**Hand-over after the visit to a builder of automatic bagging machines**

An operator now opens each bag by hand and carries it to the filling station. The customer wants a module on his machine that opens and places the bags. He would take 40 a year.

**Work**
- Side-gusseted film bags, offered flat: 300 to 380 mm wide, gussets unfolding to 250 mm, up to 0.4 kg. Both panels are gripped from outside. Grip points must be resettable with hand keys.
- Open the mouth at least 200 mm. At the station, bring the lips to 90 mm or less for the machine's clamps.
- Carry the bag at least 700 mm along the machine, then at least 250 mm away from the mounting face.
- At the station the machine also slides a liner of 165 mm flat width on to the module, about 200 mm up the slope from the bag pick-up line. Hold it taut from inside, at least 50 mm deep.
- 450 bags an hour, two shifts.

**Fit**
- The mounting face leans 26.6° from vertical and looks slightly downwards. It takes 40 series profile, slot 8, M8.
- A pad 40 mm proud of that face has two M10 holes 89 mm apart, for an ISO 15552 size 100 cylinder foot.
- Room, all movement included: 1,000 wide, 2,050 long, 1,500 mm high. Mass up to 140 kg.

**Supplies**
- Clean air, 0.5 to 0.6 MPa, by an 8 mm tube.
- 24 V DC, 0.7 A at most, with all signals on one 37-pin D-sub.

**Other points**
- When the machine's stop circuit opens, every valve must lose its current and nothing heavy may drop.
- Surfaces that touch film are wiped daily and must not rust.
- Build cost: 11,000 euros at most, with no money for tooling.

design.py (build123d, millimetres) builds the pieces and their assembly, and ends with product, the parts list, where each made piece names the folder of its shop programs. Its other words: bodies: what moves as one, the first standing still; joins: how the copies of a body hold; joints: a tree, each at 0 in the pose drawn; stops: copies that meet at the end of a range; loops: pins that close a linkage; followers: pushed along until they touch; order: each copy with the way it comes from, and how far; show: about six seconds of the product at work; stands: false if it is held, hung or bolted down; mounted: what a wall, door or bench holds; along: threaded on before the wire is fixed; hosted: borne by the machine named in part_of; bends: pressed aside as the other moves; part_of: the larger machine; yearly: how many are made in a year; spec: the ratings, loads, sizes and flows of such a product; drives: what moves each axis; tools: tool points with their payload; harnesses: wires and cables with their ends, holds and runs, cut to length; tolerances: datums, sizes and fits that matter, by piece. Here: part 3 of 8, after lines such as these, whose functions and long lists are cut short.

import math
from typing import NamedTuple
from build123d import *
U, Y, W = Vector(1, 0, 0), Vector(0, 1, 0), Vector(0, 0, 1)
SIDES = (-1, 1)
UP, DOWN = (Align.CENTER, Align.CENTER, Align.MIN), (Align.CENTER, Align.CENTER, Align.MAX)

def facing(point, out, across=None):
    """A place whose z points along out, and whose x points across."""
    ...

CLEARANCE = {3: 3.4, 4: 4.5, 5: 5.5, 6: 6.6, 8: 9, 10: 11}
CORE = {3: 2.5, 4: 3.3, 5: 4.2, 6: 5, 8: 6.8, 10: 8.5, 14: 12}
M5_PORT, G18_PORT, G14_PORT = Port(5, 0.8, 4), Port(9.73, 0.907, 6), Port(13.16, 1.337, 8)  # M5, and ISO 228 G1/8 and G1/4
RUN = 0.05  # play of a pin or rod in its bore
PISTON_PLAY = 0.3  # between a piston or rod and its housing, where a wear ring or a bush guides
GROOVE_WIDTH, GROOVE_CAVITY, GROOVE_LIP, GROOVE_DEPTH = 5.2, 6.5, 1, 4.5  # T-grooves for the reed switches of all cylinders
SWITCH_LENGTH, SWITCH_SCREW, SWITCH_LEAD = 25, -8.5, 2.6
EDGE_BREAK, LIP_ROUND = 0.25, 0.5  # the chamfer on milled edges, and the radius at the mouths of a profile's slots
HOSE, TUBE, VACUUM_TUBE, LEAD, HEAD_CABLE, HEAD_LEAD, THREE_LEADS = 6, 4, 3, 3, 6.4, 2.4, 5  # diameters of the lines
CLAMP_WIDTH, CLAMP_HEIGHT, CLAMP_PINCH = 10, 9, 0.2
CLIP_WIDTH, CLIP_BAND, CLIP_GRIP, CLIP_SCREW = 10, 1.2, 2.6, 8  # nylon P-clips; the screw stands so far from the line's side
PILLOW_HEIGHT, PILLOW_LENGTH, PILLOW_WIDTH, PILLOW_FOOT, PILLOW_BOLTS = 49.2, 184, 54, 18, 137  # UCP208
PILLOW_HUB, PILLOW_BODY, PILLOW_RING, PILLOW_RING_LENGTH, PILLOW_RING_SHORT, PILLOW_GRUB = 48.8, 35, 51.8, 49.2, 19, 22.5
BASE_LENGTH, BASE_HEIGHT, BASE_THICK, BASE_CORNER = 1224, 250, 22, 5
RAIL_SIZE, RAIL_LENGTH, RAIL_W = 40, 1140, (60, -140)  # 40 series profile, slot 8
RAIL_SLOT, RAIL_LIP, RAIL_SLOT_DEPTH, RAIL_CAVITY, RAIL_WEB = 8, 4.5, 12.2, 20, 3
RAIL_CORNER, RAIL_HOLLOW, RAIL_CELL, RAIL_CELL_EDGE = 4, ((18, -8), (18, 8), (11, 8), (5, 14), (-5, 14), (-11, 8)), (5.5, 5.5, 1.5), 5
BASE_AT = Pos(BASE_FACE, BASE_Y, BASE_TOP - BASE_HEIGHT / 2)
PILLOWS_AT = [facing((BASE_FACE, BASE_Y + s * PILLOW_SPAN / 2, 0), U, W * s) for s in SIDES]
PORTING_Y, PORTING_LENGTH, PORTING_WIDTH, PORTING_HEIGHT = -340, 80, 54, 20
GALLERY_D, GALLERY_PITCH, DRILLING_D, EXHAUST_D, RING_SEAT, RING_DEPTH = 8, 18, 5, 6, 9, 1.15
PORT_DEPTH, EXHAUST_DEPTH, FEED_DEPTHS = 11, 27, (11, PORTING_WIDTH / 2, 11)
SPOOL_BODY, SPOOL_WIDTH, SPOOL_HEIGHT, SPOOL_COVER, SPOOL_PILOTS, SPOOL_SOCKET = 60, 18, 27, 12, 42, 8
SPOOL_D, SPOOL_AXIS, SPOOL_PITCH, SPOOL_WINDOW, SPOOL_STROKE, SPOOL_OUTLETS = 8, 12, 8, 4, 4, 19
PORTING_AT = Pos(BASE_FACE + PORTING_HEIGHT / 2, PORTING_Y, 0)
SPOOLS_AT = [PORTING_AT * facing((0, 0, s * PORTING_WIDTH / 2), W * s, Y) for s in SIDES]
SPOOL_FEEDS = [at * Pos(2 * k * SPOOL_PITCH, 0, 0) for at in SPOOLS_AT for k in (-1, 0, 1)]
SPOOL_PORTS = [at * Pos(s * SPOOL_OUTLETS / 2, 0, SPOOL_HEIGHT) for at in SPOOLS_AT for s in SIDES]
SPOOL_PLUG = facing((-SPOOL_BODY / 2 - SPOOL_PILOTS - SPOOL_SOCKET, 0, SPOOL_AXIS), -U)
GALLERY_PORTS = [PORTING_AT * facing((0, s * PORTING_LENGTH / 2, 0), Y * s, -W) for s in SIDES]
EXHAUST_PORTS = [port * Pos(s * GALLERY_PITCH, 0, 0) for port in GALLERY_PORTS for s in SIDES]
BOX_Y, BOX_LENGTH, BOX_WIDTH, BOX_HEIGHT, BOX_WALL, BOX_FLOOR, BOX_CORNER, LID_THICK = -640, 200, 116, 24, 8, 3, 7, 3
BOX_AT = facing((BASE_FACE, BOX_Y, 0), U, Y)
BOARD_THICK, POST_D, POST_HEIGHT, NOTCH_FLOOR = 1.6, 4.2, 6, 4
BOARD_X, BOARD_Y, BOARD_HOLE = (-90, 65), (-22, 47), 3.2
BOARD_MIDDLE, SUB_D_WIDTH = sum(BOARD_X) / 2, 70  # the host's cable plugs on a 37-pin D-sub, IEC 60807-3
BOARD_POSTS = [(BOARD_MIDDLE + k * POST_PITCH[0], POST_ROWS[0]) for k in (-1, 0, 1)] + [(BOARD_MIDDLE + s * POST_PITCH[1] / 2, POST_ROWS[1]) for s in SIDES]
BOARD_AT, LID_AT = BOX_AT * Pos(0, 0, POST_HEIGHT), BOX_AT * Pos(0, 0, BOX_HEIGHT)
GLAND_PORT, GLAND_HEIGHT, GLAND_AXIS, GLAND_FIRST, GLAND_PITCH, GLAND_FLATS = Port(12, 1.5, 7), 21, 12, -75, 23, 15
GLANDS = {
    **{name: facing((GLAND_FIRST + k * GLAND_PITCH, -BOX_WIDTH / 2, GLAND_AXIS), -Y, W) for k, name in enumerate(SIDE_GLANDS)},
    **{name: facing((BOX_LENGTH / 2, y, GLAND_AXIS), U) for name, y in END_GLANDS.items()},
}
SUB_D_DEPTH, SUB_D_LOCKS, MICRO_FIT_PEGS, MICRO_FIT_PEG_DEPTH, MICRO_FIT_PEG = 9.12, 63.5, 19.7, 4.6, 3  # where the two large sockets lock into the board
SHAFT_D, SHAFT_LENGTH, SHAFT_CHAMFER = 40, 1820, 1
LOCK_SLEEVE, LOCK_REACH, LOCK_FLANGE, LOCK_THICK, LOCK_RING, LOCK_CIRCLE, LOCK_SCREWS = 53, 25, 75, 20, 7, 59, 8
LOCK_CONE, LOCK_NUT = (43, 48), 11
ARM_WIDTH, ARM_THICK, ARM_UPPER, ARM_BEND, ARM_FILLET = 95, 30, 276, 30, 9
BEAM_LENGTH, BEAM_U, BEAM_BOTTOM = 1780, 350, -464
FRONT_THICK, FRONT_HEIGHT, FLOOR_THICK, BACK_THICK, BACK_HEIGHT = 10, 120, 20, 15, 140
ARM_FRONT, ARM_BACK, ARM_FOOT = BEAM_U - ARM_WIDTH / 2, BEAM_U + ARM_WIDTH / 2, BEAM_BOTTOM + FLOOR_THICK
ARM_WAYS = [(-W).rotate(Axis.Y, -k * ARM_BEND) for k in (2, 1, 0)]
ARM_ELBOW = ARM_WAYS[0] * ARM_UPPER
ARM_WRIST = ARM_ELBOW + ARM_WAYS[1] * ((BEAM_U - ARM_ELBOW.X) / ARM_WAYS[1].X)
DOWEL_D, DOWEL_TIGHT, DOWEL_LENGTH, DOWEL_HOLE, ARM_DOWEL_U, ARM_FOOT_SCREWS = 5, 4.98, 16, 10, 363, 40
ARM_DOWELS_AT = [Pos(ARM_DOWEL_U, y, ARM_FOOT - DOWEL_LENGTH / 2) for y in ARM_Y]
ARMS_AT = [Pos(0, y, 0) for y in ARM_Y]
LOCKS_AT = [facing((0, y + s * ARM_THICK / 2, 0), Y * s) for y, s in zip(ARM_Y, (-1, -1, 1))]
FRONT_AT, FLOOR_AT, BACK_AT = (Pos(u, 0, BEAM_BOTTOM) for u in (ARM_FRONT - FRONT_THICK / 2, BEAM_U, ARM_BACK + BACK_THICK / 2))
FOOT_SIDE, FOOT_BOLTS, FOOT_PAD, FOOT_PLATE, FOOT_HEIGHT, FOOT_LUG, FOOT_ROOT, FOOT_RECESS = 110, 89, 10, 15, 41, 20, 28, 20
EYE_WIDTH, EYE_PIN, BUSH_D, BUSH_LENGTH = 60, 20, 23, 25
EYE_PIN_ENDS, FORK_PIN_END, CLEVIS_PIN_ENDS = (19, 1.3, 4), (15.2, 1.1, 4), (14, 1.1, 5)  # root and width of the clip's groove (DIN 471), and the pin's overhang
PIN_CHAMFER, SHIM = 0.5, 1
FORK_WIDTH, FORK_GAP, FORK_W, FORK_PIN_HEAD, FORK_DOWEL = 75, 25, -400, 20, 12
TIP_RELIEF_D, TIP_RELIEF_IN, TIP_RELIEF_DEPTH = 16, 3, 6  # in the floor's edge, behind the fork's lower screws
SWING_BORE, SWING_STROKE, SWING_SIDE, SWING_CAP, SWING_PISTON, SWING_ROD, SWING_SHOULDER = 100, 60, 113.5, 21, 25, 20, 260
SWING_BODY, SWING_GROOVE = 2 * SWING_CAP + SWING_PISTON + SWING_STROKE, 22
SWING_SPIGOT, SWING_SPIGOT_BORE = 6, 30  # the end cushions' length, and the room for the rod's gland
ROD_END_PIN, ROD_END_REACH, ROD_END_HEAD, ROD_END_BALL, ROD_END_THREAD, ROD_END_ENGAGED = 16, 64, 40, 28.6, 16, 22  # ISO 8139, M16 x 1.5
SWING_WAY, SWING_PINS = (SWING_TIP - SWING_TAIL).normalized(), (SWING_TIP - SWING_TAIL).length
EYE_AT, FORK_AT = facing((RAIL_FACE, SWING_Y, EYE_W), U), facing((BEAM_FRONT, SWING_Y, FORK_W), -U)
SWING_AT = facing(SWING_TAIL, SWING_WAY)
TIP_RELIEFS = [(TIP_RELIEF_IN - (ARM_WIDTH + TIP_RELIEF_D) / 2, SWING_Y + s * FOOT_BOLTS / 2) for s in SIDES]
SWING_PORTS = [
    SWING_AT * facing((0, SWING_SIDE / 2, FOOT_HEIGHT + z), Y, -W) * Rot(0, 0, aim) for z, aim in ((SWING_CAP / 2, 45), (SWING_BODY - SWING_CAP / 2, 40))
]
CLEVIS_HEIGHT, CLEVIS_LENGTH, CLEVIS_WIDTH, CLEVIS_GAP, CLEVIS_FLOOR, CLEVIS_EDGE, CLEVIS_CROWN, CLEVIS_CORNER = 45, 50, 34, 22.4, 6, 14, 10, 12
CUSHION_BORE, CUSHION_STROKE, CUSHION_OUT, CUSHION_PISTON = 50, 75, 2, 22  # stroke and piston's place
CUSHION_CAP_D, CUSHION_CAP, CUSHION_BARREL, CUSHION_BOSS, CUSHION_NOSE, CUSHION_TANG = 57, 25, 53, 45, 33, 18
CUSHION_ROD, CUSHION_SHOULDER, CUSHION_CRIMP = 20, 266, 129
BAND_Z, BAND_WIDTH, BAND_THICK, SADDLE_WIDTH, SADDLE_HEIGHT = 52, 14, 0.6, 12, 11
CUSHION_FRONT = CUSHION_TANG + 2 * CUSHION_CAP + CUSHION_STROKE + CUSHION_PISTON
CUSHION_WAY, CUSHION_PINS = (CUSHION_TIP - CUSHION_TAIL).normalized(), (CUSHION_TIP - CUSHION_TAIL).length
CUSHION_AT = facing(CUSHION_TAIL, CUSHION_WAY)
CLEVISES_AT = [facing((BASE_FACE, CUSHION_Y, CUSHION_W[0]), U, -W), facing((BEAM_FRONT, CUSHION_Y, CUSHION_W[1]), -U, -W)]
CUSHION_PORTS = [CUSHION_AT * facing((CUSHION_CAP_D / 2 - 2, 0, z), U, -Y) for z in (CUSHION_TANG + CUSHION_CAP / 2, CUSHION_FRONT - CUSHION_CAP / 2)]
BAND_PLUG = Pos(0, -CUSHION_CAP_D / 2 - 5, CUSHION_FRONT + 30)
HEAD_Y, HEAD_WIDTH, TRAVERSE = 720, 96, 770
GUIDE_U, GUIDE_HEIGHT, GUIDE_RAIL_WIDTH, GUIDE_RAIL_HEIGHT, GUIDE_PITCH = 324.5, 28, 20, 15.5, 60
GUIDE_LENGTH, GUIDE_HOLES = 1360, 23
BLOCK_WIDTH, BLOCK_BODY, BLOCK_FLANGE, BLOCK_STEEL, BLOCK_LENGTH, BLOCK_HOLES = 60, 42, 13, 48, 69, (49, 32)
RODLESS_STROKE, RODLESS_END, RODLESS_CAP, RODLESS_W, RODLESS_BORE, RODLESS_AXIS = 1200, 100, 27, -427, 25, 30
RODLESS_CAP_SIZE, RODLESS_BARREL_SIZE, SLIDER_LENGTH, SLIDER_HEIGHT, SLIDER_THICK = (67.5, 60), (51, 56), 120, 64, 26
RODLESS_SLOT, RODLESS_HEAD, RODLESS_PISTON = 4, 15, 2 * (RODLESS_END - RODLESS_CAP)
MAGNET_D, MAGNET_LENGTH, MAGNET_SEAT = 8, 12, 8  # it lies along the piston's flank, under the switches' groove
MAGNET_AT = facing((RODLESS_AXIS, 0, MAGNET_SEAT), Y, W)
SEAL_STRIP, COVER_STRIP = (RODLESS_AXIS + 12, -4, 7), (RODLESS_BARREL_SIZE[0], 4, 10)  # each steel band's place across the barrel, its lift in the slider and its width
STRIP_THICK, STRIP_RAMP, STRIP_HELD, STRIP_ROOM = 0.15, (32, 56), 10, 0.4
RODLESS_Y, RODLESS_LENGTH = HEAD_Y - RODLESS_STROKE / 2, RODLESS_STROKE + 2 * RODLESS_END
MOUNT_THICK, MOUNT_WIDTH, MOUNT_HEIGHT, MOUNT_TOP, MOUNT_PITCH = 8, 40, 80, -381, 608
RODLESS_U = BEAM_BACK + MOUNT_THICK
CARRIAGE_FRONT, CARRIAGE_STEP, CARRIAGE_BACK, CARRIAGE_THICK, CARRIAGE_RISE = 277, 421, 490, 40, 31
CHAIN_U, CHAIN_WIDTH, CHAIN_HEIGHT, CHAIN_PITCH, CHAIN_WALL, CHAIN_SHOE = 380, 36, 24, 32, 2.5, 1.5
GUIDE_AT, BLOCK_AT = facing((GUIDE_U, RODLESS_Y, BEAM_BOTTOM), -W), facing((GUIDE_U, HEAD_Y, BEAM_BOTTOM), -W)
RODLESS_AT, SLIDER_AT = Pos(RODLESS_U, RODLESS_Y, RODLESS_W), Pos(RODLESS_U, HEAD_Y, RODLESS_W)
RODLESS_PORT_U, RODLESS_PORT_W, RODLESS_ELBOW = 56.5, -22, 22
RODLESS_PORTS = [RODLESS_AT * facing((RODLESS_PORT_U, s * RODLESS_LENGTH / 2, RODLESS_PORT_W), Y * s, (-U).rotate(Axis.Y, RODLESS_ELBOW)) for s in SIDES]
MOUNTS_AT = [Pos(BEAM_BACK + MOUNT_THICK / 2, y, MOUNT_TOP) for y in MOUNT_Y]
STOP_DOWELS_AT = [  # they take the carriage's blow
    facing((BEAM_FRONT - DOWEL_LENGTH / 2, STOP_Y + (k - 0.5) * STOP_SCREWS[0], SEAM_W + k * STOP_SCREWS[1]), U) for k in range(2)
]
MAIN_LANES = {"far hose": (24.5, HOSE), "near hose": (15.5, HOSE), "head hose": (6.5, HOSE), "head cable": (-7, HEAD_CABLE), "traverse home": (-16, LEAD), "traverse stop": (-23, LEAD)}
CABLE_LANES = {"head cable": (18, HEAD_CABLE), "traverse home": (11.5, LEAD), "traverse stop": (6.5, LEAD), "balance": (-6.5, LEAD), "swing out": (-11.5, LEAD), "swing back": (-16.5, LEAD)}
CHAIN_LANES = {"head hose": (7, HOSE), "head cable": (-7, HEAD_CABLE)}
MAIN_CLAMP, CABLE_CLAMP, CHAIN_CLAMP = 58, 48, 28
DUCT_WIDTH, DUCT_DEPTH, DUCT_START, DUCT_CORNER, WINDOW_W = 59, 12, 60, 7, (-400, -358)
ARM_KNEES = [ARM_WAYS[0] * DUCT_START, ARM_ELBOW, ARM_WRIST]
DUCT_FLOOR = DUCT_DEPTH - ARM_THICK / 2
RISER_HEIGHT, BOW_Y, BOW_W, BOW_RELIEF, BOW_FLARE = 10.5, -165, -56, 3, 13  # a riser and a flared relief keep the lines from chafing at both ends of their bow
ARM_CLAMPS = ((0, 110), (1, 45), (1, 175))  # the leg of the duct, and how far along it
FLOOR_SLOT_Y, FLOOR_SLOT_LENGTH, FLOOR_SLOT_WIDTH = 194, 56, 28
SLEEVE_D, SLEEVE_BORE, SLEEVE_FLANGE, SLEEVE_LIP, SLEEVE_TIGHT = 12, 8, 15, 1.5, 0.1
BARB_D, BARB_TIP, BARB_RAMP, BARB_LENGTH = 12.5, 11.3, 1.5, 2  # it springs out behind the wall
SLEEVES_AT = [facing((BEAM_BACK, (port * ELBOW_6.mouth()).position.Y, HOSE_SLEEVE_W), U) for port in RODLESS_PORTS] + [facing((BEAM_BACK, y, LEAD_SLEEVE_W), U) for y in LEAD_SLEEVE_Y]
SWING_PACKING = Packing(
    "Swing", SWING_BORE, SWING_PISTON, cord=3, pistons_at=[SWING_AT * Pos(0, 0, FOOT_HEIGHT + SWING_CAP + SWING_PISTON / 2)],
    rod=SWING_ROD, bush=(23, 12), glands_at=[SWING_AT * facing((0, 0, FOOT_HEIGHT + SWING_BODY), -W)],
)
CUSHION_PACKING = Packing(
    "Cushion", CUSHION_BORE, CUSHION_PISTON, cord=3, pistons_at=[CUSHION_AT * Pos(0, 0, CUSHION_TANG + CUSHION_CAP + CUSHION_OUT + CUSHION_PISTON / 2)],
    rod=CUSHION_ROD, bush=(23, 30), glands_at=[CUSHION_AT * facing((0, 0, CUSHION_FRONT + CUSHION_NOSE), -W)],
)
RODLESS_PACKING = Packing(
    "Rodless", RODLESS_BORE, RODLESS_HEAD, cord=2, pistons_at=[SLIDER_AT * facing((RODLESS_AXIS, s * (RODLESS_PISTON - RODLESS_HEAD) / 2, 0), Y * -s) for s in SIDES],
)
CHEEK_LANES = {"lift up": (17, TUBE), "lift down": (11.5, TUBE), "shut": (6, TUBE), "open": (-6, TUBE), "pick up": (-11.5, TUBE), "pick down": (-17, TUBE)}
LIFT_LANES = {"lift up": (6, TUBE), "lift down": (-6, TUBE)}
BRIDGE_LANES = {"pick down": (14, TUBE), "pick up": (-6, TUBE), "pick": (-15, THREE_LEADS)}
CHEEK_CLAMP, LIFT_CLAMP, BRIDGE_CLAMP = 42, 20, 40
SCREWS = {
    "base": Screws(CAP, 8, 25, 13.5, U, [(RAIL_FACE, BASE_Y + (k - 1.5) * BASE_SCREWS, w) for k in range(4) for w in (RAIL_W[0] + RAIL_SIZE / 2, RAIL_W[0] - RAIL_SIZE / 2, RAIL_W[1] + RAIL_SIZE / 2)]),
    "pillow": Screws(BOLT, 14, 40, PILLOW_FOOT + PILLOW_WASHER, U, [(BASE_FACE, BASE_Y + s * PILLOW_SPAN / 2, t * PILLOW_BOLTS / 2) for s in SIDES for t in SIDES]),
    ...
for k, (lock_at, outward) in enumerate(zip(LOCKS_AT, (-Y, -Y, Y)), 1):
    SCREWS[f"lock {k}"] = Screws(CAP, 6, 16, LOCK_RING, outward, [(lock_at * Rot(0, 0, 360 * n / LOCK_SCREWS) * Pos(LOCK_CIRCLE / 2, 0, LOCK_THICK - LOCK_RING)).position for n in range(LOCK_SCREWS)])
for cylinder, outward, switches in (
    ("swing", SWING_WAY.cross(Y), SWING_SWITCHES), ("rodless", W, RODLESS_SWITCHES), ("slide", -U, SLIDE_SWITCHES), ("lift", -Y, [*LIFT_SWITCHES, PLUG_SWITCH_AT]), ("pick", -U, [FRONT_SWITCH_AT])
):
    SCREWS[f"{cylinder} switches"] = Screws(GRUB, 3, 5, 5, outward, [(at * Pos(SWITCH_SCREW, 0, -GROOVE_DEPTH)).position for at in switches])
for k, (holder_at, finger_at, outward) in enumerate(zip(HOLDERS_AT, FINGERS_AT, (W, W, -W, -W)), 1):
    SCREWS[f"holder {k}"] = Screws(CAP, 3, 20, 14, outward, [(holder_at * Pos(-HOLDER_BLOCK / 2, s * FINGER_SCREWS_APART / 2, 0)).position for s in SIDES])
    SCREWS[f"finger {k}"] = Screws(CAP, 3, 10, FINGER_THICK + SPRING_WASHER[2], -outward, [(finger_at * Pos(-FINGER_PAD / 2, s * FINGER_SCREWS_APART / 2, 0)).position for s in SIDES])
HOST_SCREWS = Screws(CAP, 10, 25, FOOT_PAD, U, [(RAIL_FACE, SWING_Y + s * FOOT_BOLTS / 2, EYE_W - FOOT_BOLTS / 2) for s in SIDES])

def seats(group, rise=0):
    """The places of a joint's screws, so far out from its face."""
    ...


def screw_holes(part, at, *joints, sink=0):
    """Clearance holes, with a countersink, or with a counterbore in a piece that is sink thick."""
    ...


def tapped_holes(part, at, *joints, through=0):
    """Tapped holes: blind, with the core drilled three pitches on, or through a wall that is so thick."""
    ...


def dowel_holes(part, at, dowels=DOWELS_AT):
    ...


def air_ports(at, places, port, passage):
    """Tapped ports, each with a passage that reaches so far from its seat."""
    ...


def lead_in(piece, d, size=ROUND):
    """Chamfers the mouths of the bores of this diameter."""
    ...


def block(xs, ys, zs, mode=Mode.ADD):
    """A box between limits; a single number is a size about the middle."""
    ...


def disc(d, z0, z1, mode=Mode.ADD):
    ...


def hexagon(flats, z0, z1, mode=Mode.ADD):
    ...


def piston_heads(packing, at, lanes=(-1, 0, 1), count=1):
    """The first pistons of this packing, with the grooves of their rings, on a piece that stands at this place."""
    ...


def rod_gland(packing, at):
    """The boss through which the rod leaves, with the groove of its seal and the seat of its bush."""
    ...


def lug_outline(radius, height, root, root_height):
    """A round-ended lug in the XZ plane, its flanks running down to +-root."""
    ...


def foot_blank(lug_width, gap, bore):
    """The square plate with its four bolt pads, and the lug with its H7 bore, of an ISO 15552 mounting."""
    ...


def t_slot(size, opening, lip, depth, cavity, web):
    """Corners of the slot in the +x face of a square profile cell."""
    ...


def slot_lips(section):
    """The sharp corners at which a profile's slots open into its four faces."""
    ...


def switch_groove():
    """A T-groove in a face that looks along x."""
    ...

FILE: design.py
# ======== Base


def make_frame_rail():
    slot = t_slot(RAIL_SIZE, RAIL_SLOT, RAIL_LIP, RAIL_SLOT_DEPTH, RAIL_CAVITY, RAIL_WEB)
    with BuildPart() as rail:
        with BuildSketch(Plane.XZ) as section:
            RectangleRounded(RAIL_SIZE, 2 * RAIL_SIZE, RAIL_CORNER)
            with Locations(*[Pos(0, s * RAIL_SIZE / 2) * Rot(0, 0, turn) for s in SIDES for turn in (0, s * 90, 180)]):
                Polygon(*slot, align=None, mode=Mode.SUBTRACT)
            fillet(slot_lips(section), LIP_ROUND)
            Polygon(*RAIL_HOLLOW, *[(-x, -y) for x, y in RAIL_HOLLOW], align=None, mode=Mode.SUBTRACT)
            with GridLocations(1, RAIL_SIZE, 1, 2):
                Circle(CORE[8] / 2, mode=Mode.SUBTRACT)
            with GridLocations(RAIL_SIZE - 2 * RAIL_CELL_EDGE, 2 * (RAIL_SIZE - RAIL_CELL_EDGE), 2, 2):
                RectangleRounded(*RAIL_CELL, mode=Mode.SUBTRACT)
        extrude(amount=RAIL_LENGTH / 2, both=True)
    return rail.part


def make_base_plate():
    with BuildPart() as plate:
        with BuildSketch(Plane.YZ) as outline:
            Rectangle(BASE_LENGTH, BASE_HEIGHT)
            chamfer(outline.vertices(), BASE_CORNER)
        extrude(amount=-BASE_THICK)
        chamfer([*plate.edges().filter_by(Axis.Y), *plate.edges().filter_by(Axis.Z)], EDGE_BREAK)
        screw_holes(plate.part, BASE_AT, "base", sink=BASE_THICK)
        tapped_holes(plate.part, BASE_AT, "pillow", through=BASE_THICK)
        tapped_holes(plate.part, BASE_AT, "base clevis", "valve block", "box", "base clamps", "bow clamp", "stacked clamp", "lead clip")
    return plate.part


def make_pillow_housing():
    with BuildPart() as housing:
        extrude(lug_outline(PILLOW_HUB, PILLOW_HEIGHT, 65, PILLOW_FOOT), amount=PILLOW_BODY / 2, both=True)
        with GridLocations(PILLOW_BOLTS, 1, 2, 1):
            disc(31, 0, 2 * PILLOW_HEIGHT, Mode.SUBTRACT)  # room for a socket
        with BuildSketch():
            RectangleRounded(PILLOW_LENGTH, PILLOW_WIDTH, 6)
            with GridLocations(PILLOW_BOLTS, 1, 2, 1):
                SlotOverall(21, 17, mode=Mode.SUBTRACT)
            with GridLocations(1, PILLOW_BODY + 30, 1, 2):
                RectangleRounded(86, 30, 5, mode=Mode.SUBTRACT)  # the waist between the feet
        extrude(amount=PILLOW_FOOT)
        with Locations(Pos(0, 0, PILLOW_HEIGHT)):
            disc(7, 0, PILLOW_HUB + 3)  # grease nipple
        with Locations(facing((0, 0, PILLOW_HEIGHT), Y)):
            Hole(PILLOW_RING / 2 + RUN)
            for s in SIDES:
                disc(74, s * 10.5, s * PILLOW_BODY, Mode.SUBTRACT)  # down to the insert's seals
    return housing.part


def make_pillow_ring():
    with BuildPart() as ring:
        with Locations(facing((0, 0, PILLOW_HEIGHT), Y)):
            disc(PILLOW_RING, PILLOW_RING_SHORT - PILLOW_RING_LENGTH, PILLOW_RING_SHORT)
            Hole(SHAFT_D / 2)
        with Locations(*[PILLOWS_AT[0].inverse() * seats(SCREWS[joint])[0] for joint in ("bearing front", "bearing top")]):
            disc(8, -2, 8, Mode.SUBTRACT)
    return ring.part


# ======== Valves, junction box and clamps


def make_valve_block():
    """The gallery runs right through and feeds both flanks; each exhaust has a passage of its own to a silencer."""
    with BuildPart() as porting:
        Box(PORTING_HEIGHT, PORTING_LENGTH, PORTING_WIDTH)
        for ports, d, depth in ((GALLERY_PORTS, GALLERY_D, PORTING_LENGTH), (EXHAUST_PORTS, EXHAUST_D, EXHAUST_DEPTH)):
            air_ports(PORTING_AT, ports, G18_PORT, PORT_DEPTH)
            with Locations(*[PORTING_AT.inverse() * port for port in ports]):
                Hole(d / 2, depth)
        for feed, depth in zip(SPOOL_FEEDS, 2 * FEED_DEPTHS):
            with Locations(PORTING_AT.inverse() * feed):
                CounterBoreHole(DRILLING_D / 2, RING_SEAT / 2, RING_DEPTH, depth)  # for O-rings 6 x 1.5
        screw_holes(porting.part, PORTING_AT, "valve block", sink=PORTING_HEIGHT)
        tapped_holes(porting.part, PORTING_AT, "swing valve", "traverse valve")
    return porting.part


def make_valve_body():
    """Exhaust, outlet, supply, outlet and exhaust open into the spool's bore in turn."""
    half = SPOOL_BODY / 2
    with BuildPart() as body:
        Box(SPOOL_BODY, SPOOL_WIDTH, SPOOL_HEIGHT, align=UP)
        block((-half - SPOOL_PILOTS, half + SPOOL_COVER), SPOOL_WIDTH - 1, (0.5, SPOOL_HEIGHT - 1))  # both pilots at one end, the centring spring at the other
        fillet(body.edges().filter_by(Axis.X), 1)
        with Locations((-half - SPOOL_PILOTS / 2, 0)), GridLocations(SPOOL_PILOTS / 2, 1, 2, 1):
            disc(5, SPOOL_HEIGHT - 1, SPOOL_HEIGHT + 1)  # buttons that switch it by hand
        with Locations(SPOOL_PLUG):
            disc(10, -SPOOL_SOCKET, 0)
            disc(8, 1 - SPOOL_SOCKET, 0, Mode.SUBTRACT)
        with Locations(facing((0, 0, SPOOL_AXIS), U)):
            Cylinder(SPOOL_D / 2, SPOOL_BODY, mode=Mode.SUBTRACT)
        with GridLocations(2 * SPOOL_PITCH, 1, 3, 1):
            disc(SPOOL_WINDOW, 0, SPOOL_AXIS, Mode.SUBTRACT)
        with GridLocations(2 * SPOOL_PITCH, 1, 2, 1):
            disc(SPOOL_WINDOW, SPOOL_AXIS, SPOOL_HEIGHT, Mode.SUBTRACT)
        air_ports(SPOOLS_AT[0], SPOOL_PORTS[:2], G18_PORT, G18_PORT.depth)
        screw_holes(body.part, SPOOLS_AT[0], "swing valve")
    return body.part


def valve_spool(lands, d=SPOOL_D, stem=3):
    """A spool along z, with lands from and to these distances on both sides of its middle."""
    with BuildPart() as spool:
        Cylinder(stem / 2, 2 * lands[-1][1])
        for start, end in lands:
            disc(d - 0.02, start, end)
        mirror(about=Plane.XY)
    return spool.part


def make_axis_spool():
    """In the middle both outlets are shut."""
    lap = SPOOL_WINDOW / 2 + 0.5
    return valve_spool([(SPOOL_PITCH - lap, SPOOL_PITCH + lap), (2 * SPOOL_PITCH + SPOOL_STROKE + lap, SPOOL_BODY / 2 - SPOOL_STROKE)])


def make_o_ring(seat, cord):
    with BuildPart() as ring:
        Torus((seat - cord) / 2, cord / 2)
    return ring.part


def make_junction_box():
    with BuildPart() as box:
        with BuildSketch():
            RectangleRounded(BOX_LENGTH, BOX_WIDTH, BOX_WALL / 2)
        extrude(amount=BOX_HEIGHT)
        with BuildSketch(Plane.XY.offset(BOX_FLOOR)):
            RectangleRounded(BOX_LENGTH - 2 * BOX_WALL, BOX_WIDTH - 2 * BOX_WALL, BOX_CORNER)
        extrude(amount=BOX_HEIGHT, mode=Mode.SUBTRACT)
        with Locations((BOARD_MIDDLE, BOX_WIDTH / 2, NOTCH_FLOOR)):
            Box(SUB_D_WIDTH + 1, 3 * BOX_WALL, BOX_HEIGHT, align=UP, mode=Mode.SUBTRACT)
        with Locations(*GLANDS.values()):
            Hole(GLAND_PORT.d / 2, BOX_WALL + 1)  # M12 x 1.5
        with Locations(*BOARD_POSTS):
            Hole(POST_D / 2)
        screw_holes(box.part, BOX_AT, "box")
        tapped_holes(box.part, BOX_AT, "lid")
    return box.part


def make_box_lid():
    with BuildPart() as lid:
        with BuildSketch():
            RectangleRounded(BOX_LENGTH, BOX_WIDTH, BOX_WALL / 2)
        extrude(amount=LID_THICK)
        screw_holes(lid.part, LID_AT, "lid")
    return lid.part


def make_interface_board():
    with BuildPart() as board:
        with BuildSketch() as outline:
            with Locations((BOARD_MIDDLE, BOARD_Y[0])):
                Rectangle(BOARD_X[1] - BOARD_X[0], BOARD_Y[1] - BOARD_Y[0], align=(Align.CENTER, Align.MIN))
                Rectangle(SUB_D_WIDTH, BOX_WIDTH / 2 - BOARD_Y[0], align=(Align.CENTER, Align.MIN))  # the tongue brings the D-sub out through the wall
            fillet(outline.vertices(), 1)
            with Locations(*BOARD_POSTS, *[(BOARD_MIDDLE + s * SUB_D_LOCKS / 2, BOX_WIDTH / 2 - SUB_D_DEPTH) for s in SIDES]):
                Circle(BOARD_HOLE / 2, mode=Mode.SUBTRACT)
            with Locations((GLANDS["head cable"].position.X, BOARD_Y[0] + MICRO_FIT_PEG_DEPTH)), GridLocations(MICRO_FIT_PEGS, 1, 2, 1):
                Circle(MICRO_FIT_PEG / 2, mode=Mode.SUBTRACT)
        extrude(amount=BOARD_THICK)
    return board.part


def make_cable_gland(cable):
    """Drawn tight on a cable of this size."""
    with BuildPart() as gland:
        disc(GLAND_PORT.d, -GLAND_PORT.depth, 10)
        hexagon(GLAND_FLATS, 0, 5)
        hexagon(GLAND_FLATS, 10, 16)
        disc(GLAND_FLATS - 0.5, 16, GLAND_HEIGHT)
        fillet(gland.edges().group_by(Axis.Z)[-1], 3)
        disc(7.5, -GLAND_PORT.depth, GLAND_HEIGHT - CLAMP_WIDTH, Mode.SUBTRACT)
        Hole(cable / 2)
    return gland.part


def comb_clamp(length, lanes):
    """A bar that presses each line into a groove of its own, against the face under it."""
    with BuildPart() as clamp:
        with BuildSketch(Plane.XZ):
            Rectangle(length, CLAMP_HEIGHT, align=(Align.CENTER, Align.MIN))
            for x, d in lanes.values():
                with Locations((x, 0)):
                    SlotOverall(2 * (d - CLAMP_PINCH), d, rotation=90, mode=Mode.SUBTRACT)
        extrude(amount=CLAMP_WIDTH / 2, both=True)
        Hole(CLEARANCE[4] / 2)
    return clamp.part


def make_main_clamp():
    return comb_clamp(MAIN_CLAMP, MAIN_LANES)


def make_cable_clamp():
    return comb_clamp(CABLE_CLAMP, CABLE_LANES)


def make_chain_clamp():
    return comb_clamp(CHAIN_CLAMP, CHAIN_LANES)


def make_cheek_clamp():
    return comb_clamp(CHEEK_CLAMP, CHEEK_LANES)


def make_lift_clamp():
    return comb_clamp(LIFT_CLAMP, LIFT_LANES)


def make_bridge_clamp():
    return comb_clamp(BRIDGE_CLAMP, BRIDGE_LANES)


def clamp_riser(length):
    with BuildPart() as riser:
        Box(length, CLAMP_WIDTH, RISER_HEIGHT, align=UP)
        Hole(CLEARANCE[4] / 2)
    return riser.part


def make_clamp_riser():
    return clamp_riser(CHAIN_CLAMP)


def make_base_riser():
    return clamp_riser(MAIN_CLAMP)


def make_p_clip(line):
    """The line runs along y above the origin, and the screw stands at +x."""
    axis, screw = line / 2 + CLIP_BAND, line / 2 + CLIP_SCREW
    with BuildPart() as clip:
        with BuildSketch(Plane.XZ):
            Rectangle(screw + CLIP_WIDTH / 2, CLIP_GRIP, align=Align.MIN)
            with Locations((0, axis)):
                Circle(axis)
                Circle(line / 2, mode=Mode.SUBTRACT)
            with Locations((0, CLIP_GRIP / 2)):
                Rectangle(2 * screw, 0.1, align=(Align.MIN, Align.CENTER), mode=Mode.SUBTRACT)
        extrude(amount=CLIP_WIDTH / 2, both=True)
        fillet(clip.edges().filter_by(Axis.Z).group_by(Axis.X)[-1], 4)
        with Locations((screw, 0)):
            Hole(2.2)
    return clip.part


def make_slot_clip():
    """It springs against the lips of a cylinder's groove and keeps a switch's lead in it."""
    with BuildPart() as clip:
        block(CLIP_WIDTH, GROOVE_WIDTH, (-GROOVE_LIP, 0))
        block(CLIP_WIDTH, GROOVE_CAVITY - 0.2, (-GROOVE_DEPTH, -GROOVE_LIP))
        with Locations(facing((0, 0, -SWITCH_LEAD), U)):
            Hole(LEAD / 2)
        block(CLIP_WIDTH, LEAD - 1, (-GROOVE_DEPTH, -SWITCH_LEAD), Mode.SUBTRACT)
    return clip.part


def make_wall_sleeve():
    with BuildPart() as sleeve:
        disc(SLEEVE_D + SLEEVE_TIGHT, -BACK_THICK, 0)
        disc(SLEEVE_FLANGE, 0, SLEEVE_LIP)
        chamfer(sleeve.edges().sort_by(Axis.Z)[-1], PIN_CHAMFER)
        with Locations((0, 0, -BACK_THICK - BARB_LENGTH)):
            Cone(BARB_TIP / 2, BARB_D / 2, BARB_RAMP, align=UP)
            disc(BARB_D, BARB_RAMP, BARB_LENGTH)
        Hole(SLEEVE_BORE / 2)
    return sleeve.part


# ======== Shaft, arms and beam


def make_shaft():
    with BuildPart() as shaft:
        Cylinder(SHAFT_D / 2, SHAFT_LENGTH)
        chamfer(shaft.edges().filter_by(GeomType.CIRCLE), SHAFT_CHAMFER)
    return shaft.part


def lock_part(section):
    """One of a keyless lock's two slit rings."""
    with BuildPart() as ring:
        with BuildSketch(Plane.XZ):
            Polygon(*[(d / 2, z) for d, z in section], align=None)
        revolve(axis=Axis.Z)
        with Locations(Rot(0, 0, -180 / LOCK_SCREWS)):
            block((0, LOCK_FLANGE), 1.5, (-LOCK_REACH, LOCK_THICK), Mode.SUBTRACT)
    return ring.part


def make_keyless_lock():
    """The outer ring, which the cone spreads into the arm."""
    with BuildPart() as lock:
        add(lock_part([(LOCK_CONE[0], -LOCK_REACH), (LOCK_SLEEVE, -LOCK_REACH), (LOCK_SLEEVE, 0), (LOCK_FLANGE, 0), (LOCK_FLANGE, LOCK_NUT), (LOCK_CONE[1], LOCK_NUT)]))
        with PolarLocations(LOCK_CIRCLE / 2, LOCK_SCREWS):
            Hole(SCREWS["lock 1"].d / 2)
    return lock.part


def make_lock_cone():
    """The inner ring, which the screws draw in until it grips the shaft."""
    under = LOCK_THICK - LOCK_RING
    with BuildPart() as cone:
        add(lock_part([(SHAFT_D, -LOCK_REACH), (LOCK_CONE[0], -LOCK_REACH), (LOCK_CONE[1], LOCK_NUT), (LOCK_CONE[1], under), (LOCK_FLANGE, under), (LOCK_FLANGE, LOCK_THICK), (SHAFT_D, LOCK_THICK)]))
        screw_holes(cone.part, LOCKS_AT[0], "lock 1")
    return cone.part


def along_arm(aside, start, foot):
    """The corners of a line that keeps so far outside the arm's middle, from a distance from the shaft down to a height."""
    mitre = aside / math.cos(math.radians(ARM_BEND / 2))
    first, second, last = (way.cross(Y) for way in ARM_WAYS)
    return [ARM_WAYS[0] * start + first * aside, ARM_ELBOW + (first + second).normalized() * mitre, ARM_WRIST + (second + last).normalized() * mitre, Vector(BEAM_U + aside, 0, foot)]


def make_arm():
    inner, outer = ([(p.X, p.Z) for p in along_arm(s * ARM_WIDTH / 2, 0, ARM_FOOT)] for s in SIDES)
    crown = ARM_WAYS[0] * -ARM_WIDTH / 2
    with BuildPart() as arm:
        with BuildSketch(Plane.XZ) as outline:
            with BuildLine():
                Polyline(*inner, *reversed(outer))
                ThreePointArc(outer[0], (crown.X, crown.Z), inner[0])
            make_face()
            fillet([outline.vertices().sort_by_distance((*corner, 0))[0] for corner in inner[1:3]], ARM_FILLET)
            Circle(LOCK_SLEEVE / 2, mode=Mode.SUBTRACT)  # H8
        extrude(amount=ARM_THICK / 2, both=True)
        lead_in(arm, LOCK_SLEEVE, 0.5)
        tapped_holes(arm.part, ARMS_AT[1], "floor to arms", "front to arms", "back to arms")
        dowel_holes(arm.part, ARMS_AT[1], ARM_DOWELS_AT)
    return arm.part


def make_middle_arm():
    # The lines lie in a duct in its near face, and leave through a window into the beam
    inner, outer = ([(p.X, p.Z) for p in along_arm(s * DUCT_WIDTH / 2, DUCT_START, WINDOW_W[0])] for s in SIDES)
    with BuildPart() as arm:
        add(make_arm())
        with BuildSketch(Plane.XZ.offset(-DUCT_FLOOR)) as duct:
            Polygon(*inner, *reversed(outer), align=None)
            fillet(duct.vertices(), DUCT_CORNER)
        extrude(amount=DUCT_DEPTH, dir=-Y, mode=Mode.SUBTRACT)
        with BuildSketch(Plane(ARM_KNEES[0] + Y * (DUCT_FLOOR + BOW_RELIEF), ARM_WAYS[0], -Y)):
            with Locations((0, DUCT_WIDTH / 2)):
                RectangleRounded(ARM_CLAMPS[0][1] - CLAMP_WIDTH / 2, DUCT_WIDTH + BOW_FLARE, DUCT_CORNER, align=(Align.MIN, Align.MAX))
        extrude(amount=ARM_THICK, mode=Mode.SUBTRACT)
        with BuildSketch(Plane.XZ):
            with Locations((BEAM_U, sum(WINDOW_W) / 2)):
                RectangleRounded(DUCT_WIDTH, WINDOW_W[1] - WINDOW_W[0], DUCT_CORNER)
        extrude(amount=ARM_THICK, both=True, mode=Mode.SUBTRACT)
        tapped_holes(arm.part, ARMS_AT[1], "arm clamps")
    return arm.part


def make_beam_front():
    with BuildPart() as plate:
        Box(FRONT_THICK, BEAM_LENGTH, FRONT_HEIGHT, align=UP)
        chamfer(plate.edges(), EDGE_BREAK)
        screw_holes(plate.part, FRONT_AT, "front to arms", "front to floor", "front at fork")
        tapped_holes(plate.part, FRONT_AT, "fork top", "fork bottom", "beam clevis", "stop", through=FRONT_THICK)
        dowel_holes(plate.part, FRONT_AT, STOP_DOWELS_AT)
    return plate.part

def make_beam_floor():
    with BuildPart() as plate:
        Box(ARM_WIDTH, BEAM_LENGTH, FLOOR_THICK, align=UP)
        chamfer(plate.edges(), EDGE_BREAK)
        screw_holes(plate.part, FLOOR_AT, "floor to arms", sink=FLOOR_THICK)
        tapped_holes(plate.part, FLOOR_AT, "front to floor", "front at fork", "back to floor", "guide", "chain", "chain clamp", "floor clips")
        dowel_holes(plate.part, FLOOR_AT, ARM_DOWELS_AT)
        with BuildSketch():
            with Locations((CHAIN_U - BEAM_U, FLOOR_SLOT_Y)):
                RectangleRounded(FLOOR_SLOT_WIDTH, FLOOR_SLOT_LENGTH, DUCT_CORNER)  # the head's lines go down to the chain here
        extrude(amount=FLOOR_THICK, mode=Mode.SUBTRACT)
        chamfer(plate.edges(Select.LAST).filter_by(Plane.XY), EDGE_BREAK)
        with Locations(*TIP_RELIEFS):
            disc(TIP_RELIEF_D, FLOOR_THICK - TIP_RELIEF_DEPTH, FLOOR_THICK, Mode.SUBTRACT)
    return plate.part


def make_beam_back():
    with BuildPart() as plate:
        Box(BACK_THICK, BEAM_LENGTH, BACK_HEIGHT, align=UP)
        chamfer(plate.edges(), EDGE_BREAK)
        screw_holes(plate.part, BACK_AT, "back to arms", "back to floor", sink=BACK_THICK)
        tapped_holes(plate.part, BACK_AT, "mounts", through=BACK_THICK)
        with Locations(*[BACK_AT.inverse() * at for at in SLEEVES_AT]):
            Hole(SLEEVE_D / 2)  # H7
    return plate.part


# ======== Swing and cushion cylinders


def make_eye_foot():
    with BuildPart() as foot:
        add(foot_blank(EYE_WIDTH - 0.4, 0, BUSH_D))
        screw_holes(foot.part, EYE_AT, "eye to rail", HOST_SCREWS)
    return foot.part


def make_fork_foot():
    with BuildPart() as foot:
        add(foot_blank(FORK_WIDTH, FORK_GAP, ROD_END_PIN))
        with Locations(facing((0, -FORK_WIDTH / 2, FOOT_HEIGHT - FORK_DOWEL), -Y)):
            Hole(DOWEL_D / 2, DOWEL_LENGTH - 2)
        screw_holes(foot.part, FORK_AT, "fork top", "fork bottom")
    return foot.part


def make_swivel_flange():
    with BuildPart() as flange:
        add(foot_blank(FOOT_SIDE, EYE_WIDTH, EYE_PIN))
        with GridLocations(FOOT_BOLTS, FOOT_BOLTS, 2, 2):
            Hole(CLEARANCE[10] / 2)
    return flange.part


def grooved_pin(d, grip, groove, slot, end):
    """A pin along z with a clip groove at each end of its grip."""
    r, half = (d - RUN) / 2, grip / 2
    side = [(r, half), (groove / 2, half), (groove / 2, half + slot), (r, half + slot), (r, half + end - PIN_CHAMFER), (r - PIN_CHAMFER, half + end), (0, half + end)]
    with BuildPart() as pin:
        with BuildSketch(Plane.XZ):
            Polygon(*side, *[(x, -z) for x, z in reversed(side)], align=None)
        revolve(axis=Axis.Z)
    return pin.part


def make_eye_pin():
    return grooved_pin(EYE_PIN, FOOT_SIDE + 2 * SHIM, *EYE_PIN_ENDS)


def make_clevis_pin():
    return grooved_pin(ROD_END_PIN, CLEVIS_WIDTH, *CLEVIS_PIN_ENDS)


def make_fork_pin():
    half, (root, slot, end) = FORK_WIDTH / 2, FORK_PIN_END
    with BuildPart() as pin:
        disc(FORK_PIN_HEAD, -half - end, -half)
        disc(ROD_END_PIN - RUN, -half, half)
        disc(root, half, half + slot)
        disc(ROD_END_PIN - RUN, half + slot, half + end)
        ends = pin.edges().filter_by(GeomType.CIRCLE).sort_by(Axis.Z)
        chamfer([ends[0], ends[-1]], PIN_CHAMFER)
        with Locations((FORK_DOWEL, 0)):
            disc(DOWEL_D + 1, -half - end, -half, Mode.SUBTRACT)  # a dowel in this notch keeps the pin from turning
    return pin.part


def swing_section(z):
    with BuildSketch(Plane.XY.offset(z)) as section:
        RectangleRounded(SWING_SIDE, SWING_SIDE, 5)
        with PolarLocations(SWING_SIDE / 2, 4), GridLocations(1, 2 * SWING_GROOVE, 1, 2):
            Polygon(*switch_groove(), align=None, mode=Mode.SUBTRACT)
    return section.sketch


def make_swing_barrel():
    with BuildPart() as barrel:
        extrude(swing_section(FOOT_HEIGHT + SWING_CAP), amount=SWING_PISTON + SWING_STROKE)
        disc(SWING_BORE, FOOT_HEIGHT, FOOT_HEIGHT + SWING_BODY, Mode.SUBTRACT)
        tapped_holes(barrel.part, SWING_AT, "swing cap")
    return barrel.part


def make_swing_rear_cap():
    with BuildPart() as cap:
        extrude(swing_section(FOOT_HEIGHT), amount=SWING_CAP)
        disc(SWING_BORE / 2, FOOT_HEIGHT + 5, FOOT_HEIGHT + SWING_CAP, Mode.SUBTRACT)
        tapped_holes(cap.part, SWING_AT, "swivel", through=SWING_CAP)
        air_ports(SWING_AT, SWING_PORTS[:1], G18_PORT, SWING_SIDE / 2)
    return cap.part


def make_swing_front_cap():
    front = FOOT_HEIGHT + SWING_BODY
    with BuildPart() as cap:
        extrude(swing_section(front), amount=-SWING_CAP)
        disc(SWING_BORE / 2, front - SWING_CAP, front - 5, Mode.SUBTRACT)
        screw_holes(cap.part, SWING_AT, "swing cap", sink=SWING_CAP)
        air_ports(SWING_AT, SWING_PORTS[1:], G18_PORT, SWING_SIDE / 2)
        rod_gland(SWING_PACKING, SWING_AT)
    return cap.part


def piston_rod(packing, at, shoulder, pins):
    """Piston, rod with spanner flats, and the stud for the rod end; z counts from the cylinder's rear pin."""
    d = packing.rod
    with BuildPart() as rod:
        piston_heads(packing, at)
        disc(d, (at.inverse() * packing.pistons_at[0]).position.Z, shoulder)
        with GridLocations(2 * d - 3, 1, 2, 1):
            block(d, d, (shoulder - 9, shoulder), Mode.SUBTRACT)
        disc(ROD_END_THREAD, shoulder, pins - ROD_END_REACH + ROD_END_ENGAGED)
    return rod.part


def make_swing_rod():
    """At each end a spigot closes the cap's pocket, and the air that is trapped round it brakes the beam."""
    rear = FOOT_HEIGHT + SWING_CAP
    ends = (rear - SWING_SPIGOT, rear + SWING_PISTON + SWING_SPIGOT)
    with BuildPart() as rod:
        disc(SWING_BORE / 2 - RUN, *ends)
        disc(SWING_SPIGOT_BORE, *ends, Mode.SUBTRACT)
        add(piston_rod(SWING_PACKING, SWING_AT, SWING_SHOULDER, SWING_PINS))
    return rod.part


def make_rod_end():
    with BuildPart() as eye:
        with Locations(facing((0, 0, 0), Y)):
            Cylinder(ROD_END_HEAD / 2, 15)
        fillet(eye.edges().filter_by(GeomType.CIRCLE), 2)
        disc(21.5, -ROD_END_REACH, -16)
        hexagon(22, -ROD_END_REACH, 10 - ROD_END_REACH)
        disc(ROD_END_THREAD, -ROD_END_REACH, 28 - ROD_END_REACH, Mode.SUBTRACT)
        Sphere(ROD_END_BALL / 2 + 0.03, rotation=(90, 0, 0), mode=Mode.SUBTRACT)
    return eye.part


def make_rod_end_ball():
    with BuildPart() as ball:
        Sphere(ROD_END_BALL / 2, rotation=(90, 0, 0))
        Box(ROD_END_HEAD, 21, ROD_END_HEAD, mode=Mode.INTERSECT)
        with Locations(facing((0, 0, 0), Y)):
            Hole(ROD_END_PIN / 2)
    return ball.part


def make_clevis_foot():
    top = CLEVIS_HEIGHT + CLEVIS_EDGE
    with BuildPart() as foot:
        with BuildSketch(Plane.XZ) as cheek:
            Polygon((-CLEVIS_EDGE, 0), (CLEVIS_LENGTH - CLEVIS_EDGE, 0), (CLEVIS_LENGTH - CLEVIS_EDGE, CLEVIS_FLOOR), (CLEVIS_CROWN, top), (-CLEVIS_EDGE, top), align=None)
            fillet(cheek.vertices().group_by(Axis.Y)[-1], CLEVIS_CORNER)
            with Locations((0, CLEVIS_HEIGHT)):
                Circle(ROD_END_PIN / 2, mode=Mode.SUBTRACT)  # H7
        extrude(amount=CLEVIS_WIDTH / 2, both=True)
        lead_in(foot, ROD_END_PIN)
        block(2 * CLEVIS_LENGTH, CLEVIS_GAP, (CLEVIS_FLOOR, top), Mode.SUBTRACT)
        screw_holes(foot.part, CLEVISES_AT[0], "base clevis")
    return foot.part


def make_cushion_barrel():
    bore_from, bore_to = CUSHION_TANG + CUSHION_CAP, CUSHION_FRONT - CUSHION_CAP
    with BuildPart() as barrel:
        disc(CUSHION_BOSS, -CLEVIS_EDGE, CUSHION_TANG)
        Box(CUSHION_CAP_D, CLEVIS_GAP - 0.4, CUSHION_CAP_D, mode=Mode.INTERSECT)
        disc(CUSHION_CAP_D, CUSHION_TANG, bore_from)
        disc(CUSHION_BARREL, bore_from, CUSHION_CRIMP - 4.5)
        disc(CUSHION_BARREL - 1, bore_from, bore_to)  # rolled on to the front cap here
        disc(CUSHION_BARREL, CUSHION_CRIMP + 4.5, bore_to)
        disc(CUSHION_CAP_D, bore_to, CUSHION_FRONT)
        disc(CUSHION_BOSS - 3, CUSHION_FRONT, CUSHION_FRONT + 4)
        disc(CUSHION_BOSS, CUSHION_FRONT + 4, CUSHION_FRONT + CUSHION_NOSE)
        chamfer(barrel.edges().group_by(Axis.Z)[-1], 1.5)
        disc(CUSHION_BORE, bore_from, bore_to, Mode.SUBTRACT)
        disc(CUSHION_ROD + 12, CUSHION_TANG + 4, CUSHION_FRONT - 4, Mode.SUBTRACT)
        rod_gland(CUSHION_PACKING, CUSHION_AT)
        with Locations(facing((0, 0, 0), Y)):
            Hole(ROD_END_PIN / 2)
        with Locations(*[CUSHION_AT.inverse() * port for port in CUSHION_PORTS]):
            disc(23, 0, 3, Mode.SUBTRACT)  # spot faces
        air_ports(CUSHION_AT, CUSHION_PORTS, G14_PORT, 20)
    return barrel.part


def make_cushion_rod():
    return piston_rod(CUSHION_PACKING, CUSHION_AT, CUSHION_SHOULDER, CUSHION_PINS)


def make_band_switch():
    """A reed switch in its saddle, with its lead and plug."""
    skin, plug = -CUSHION_BARREL / 2, BAND_PLUG.position
    with BuildPart() as switch:
        block(SADDLE_WIDTH, (skin - SADDLE_HEIGHT, skin + 1), (BAND_Z - 8, BAND_Z + 8))
        disc(CUSHION_BARREL, 0, CUSHION_FRONT, Mode.SUBTRACT)
        with Locations((0, plug.Y)):
            disc(6, BAND_Z - 18, BAND_Z + 18)
            disc(3, BAND_Z, CUSHION_FRONT)
            disc(9, CUSHION_FRONT - 8, plug.Z)
    return switch.part


def make_switch_band():
    reach = CUSHION_BARREL / 2 + SADDLE_HEIGHT
    with BuildPart() as band:
        with BuildSketch(Plane.XY.offset(BAND_Z)):
            for thick, mode in ((BAND_THICK, Mode.ADD), (0, Mode.SUBTRACT)):
                Circle(CUSHION_BARREL / 2 + thick, mode=mode)
                Rectangle(SADDLE_WIDTH + 2 * thick, reach + thick, align=(Align.CENTER, Align.MAX), mode=mode)
        extrude(amount=BAND_WIDTH / 2, both=True)
    return band.part


# ======== Traverse


def guide_section(play):
    side, waist, top = GUIDE_RAIL_WIDTH / 2 + play, 7.3 + play, GUIDE_RAIL_HEIGHT + play
    half = [(side, 0), (side, 7), (waist, 9), (waist, 10.5), (side, 12.5), (side, top - 1), (side - 1, top)]
    with BuildSketch(Plane.XZ) as section:
        Polygon(*half, *[(-x, z) for x, z in reversed(half)], align=None)
    return section.sketch


def make_guide_rail():
    with BuildPart() as rail:
        extrude(guide_section(0), amount=GUIDE_LENGTH / 2, both=True)
        screw_holes(rail.part, GUIDE_AT, "guide", sink=GUIDE_RAIL_HEIGHT)
    return rail.part


def make_guide_block():
    with BuildPart() as runner:
        block(BLOCK_WIDTH, BLOCK_STEEL, (GUIDE_HEIGHT - BLOCK_FLANGE, GUIDE_HEIGHT))
        chamfer(runner.edges().filter_by(Axis.Y), 0.6)
        block(BLOCK_BODY, BLOCK_STEEL, (5, GUIDE_HEIGHT))
        block(BLOCK_BODY - 1, BLOCK_LENGTH, (5, GUIDE_HEIGHT - 1))  # end caps with their wipers
        with Locations(facing((0, -BLOCK_LENGTH / 2, GUIDE_HEIGHT - 6), -Y)):
            disc(7, 0, 4)
            disc(5, 4, 10)  # grease nipple
        extrude(guide_section(RUN), amount=BLOCK_LENGTH, both=True, mode=Mode.SUBTRACT)
        tapped_holes(runner.part, BLOCK_AT, "block", through=BLOCK_FLANGE)
    return runner.part


def strip_course(strip, room=0):
    """The way of a band from cap to cap, lifted off the slot where the slider stands at y = 0."""
    (u, lift, _), (top, foot) = strip, STRIP_RAMP
    start, end = (RODLESS_Y - HEAD_Y + s * (RODLESS_LENGTH / 2 - RODLESS_CAP + STRIP_HELD) for s in SIDES)
    line = [(u, start), (u, -foot), (u + lift, -top), (u + lift, top), (u, foot), (u, end)]
    with BuildSketch() as course:
        Polygon(*[(x + STRIP_THICK + room, y) for x, y in line], *[(x - room, y) for x, y in reversed(line)], align=None)
    return course.sketch


def make_rodless_band(strip):
    with BuildPart() as band:
        extrude(strip_course(strip), amount=strip[2] / 2, both=True)
    return band.part


def make_rodless_ring(ring):
    """A ring of the piston, flat where the sealing band lies on it."""
    with BuildPart() as flat:
        add(ring)
        block((SEAL_STRIP[0] - RODLESS_AXIS, RODLESS_BORE), RODLESS_BORE, RODLESS_HEAD, Mode.SUBTRACT)
    return flat.part


def make_rodless_barrel():
    (deep, high), half = RODLESS_BARREL_SIZE, RODLESS_LENGTH / 2
    with BuildPart() as barrel:
        with BuildSketch(Plane.XZ):
            with Locations((deep / 2, 0)):
                RectangleRounded(deep, high, 2)
            with Locations((RODLESS_AXIS, 0)):
                Circle(RODLESS_BORE / 2, mode=Mode.SUBTRACT)
                Rectangle(deep, RODLESS_SLOT, align=(Align.MIN, Align.CENTER), mode=Mode.SUBTRACT)
            with Locations(*[Pos(RODLESS_AXIS / 2, s * high / 2) * Rot(0, 0, s * 90) for s in SIDES]):
                Polygon(*switch_groove(), align=None, mode=Mode.SUBTRACT)
        extrude(amount=half - RODLESS_CAP, both=True)
        with Locations((RODLESS_AXIS / 2, 0, high / 2)):
            Box(GROOVE_CAVITY, SWITCH_LENGTH + 3, 2 * GROOVE_LIP, mode=Mode.SUBTRACT)  # the switches go in here
        for s in SIDES:
            block((0, RODLESS_CAP_SIZE[0]), (s * (half - RODLESS_CAP), s * half), RODLESS_CAP_SIZE[1])
            for d, u, w in ((18, RODLESS_AXIS, 0), (10, RODLESS_AXIS - 17, 2), (10, RODLESS_AXIS + 18, 2), (7, 7, 21), (7, 7, -17), (7, 50, 24)):
                with Locations(facing((u, s * half, w), Y * s)):  # cushion screw, port plugs and cap screws
                    disc(d, -2, 0, Mode.SUBTRACT)
                    disc(0.7 * d, -2, -0.3)
                    disc(0.3 * d, -2, 0, Mode.SUBTRACT)
            with Locations(facing((RODLESS_AXIS, s * half, 0), Y * s)):
                disc(RODLESS_BORE / 2, -RODLESS_CAP, -PORT_DEPTH, Mode.SUBTRACT)  # the cushion's chamber
        with BuildSketch(*[Plane.XZ.offset(s * (half - RODLESS_CAP / 2)) for s in SIDES]):
            SlotCenterPoint(((RODLESS_AXIS + RODLESS_PORT_U) / 2, RODLESS_PORT_W / 2), (RODLESS_AXIS, 0), DRILLING_D)  # from the port to that chamber
        extrude(amount=DRILLING_D / 2, both=True, mode=Mode.SUBTRACT)
        for u, _, width in (SEAL_STRIP, COVER_STRIP):
            block((u, u + STRIP_THICK), 2 * (half - RODLESS_CAP + STRIP_HELD), width, Mode.SUBTRACT)  # the bands' seats, and the slits that grip their ends
        tapped_holes(barrel.part, RODLESS_AT, "rodless")
        air_ports(RODLESS_AT, RODLESS_PORTS, G18_PORT, RODLESS_CAP / 2)
    return barrel.part


def make_rodless_slider():
    (deep, high), face = RODLESS_BARREL_SIZE, CARRIAGE_BACK - RODLESS_U
    with BuildPart() as slider:
        block((face - SLIDER_THICK, face), SLIDER_LENGTH, SLIDER_HEIGHT)
        chamfer(slider.edges().filter_by(Axis.Z).group_by(Axis.X)[-1], 3)
        block((0, deep + 0.5), SLIDER_LENGTH, high + 1, Mode.SUBTRACT)
        block((RODLESS_AXIS, face), SLIDER_LENGTH / 2, RODLESS_SLOT - STRIP_ROOM)  # the yoke reaches through the slot, between the two bands
        with Locations(facing((RODLESS_AXIS, 0, 0), Y)):
            Cylinder((RODLESS_BORE - PISTON_PLAY) / 2, RODLESS_PISTON - 2 * RODLESS_HEAD)
        piston_heads(RODLESS_PACKING, SLIDER_AT, SIDES, count=2)
        for strip in (SEAL_STRIP, COVER_STRIP):
            extrude(strip_course(strip, STRIP_ROOM), amount=strip[2] / 2 + STRIP_ROOM, both=True, mode=Mode.SUBTRACT)
        with Locations(MAGNET_AT):
            Cylinder(MAGNET_D / 2, MAGNET_LENGTH, mode=Mode.SUBTRACT)
            block((0, MAGNET_D), MAGNET_D, MAGNET_LENGTH, Mode.SUBTRACT)
        tapped_holes(slider.part, SLIDER_AT, "drive to slider")
    return slider.part


def make_rodless_magnet():
    with BuildPart() as magnet:
        Cylinder(MAGNET_D / 2, MAGNET_LENGTH)
    return magnet.part


def make_cylinder_mount():
    with BuildPart() as mount:
        Box(MOUNT_THICK, MOUNT_WIDTH, MOUNT_HEIGHT, align=DOWN)
        screw_holes(mount.part, MOUNTS_AT[0], "mounts", "rodless")
    return mount.part
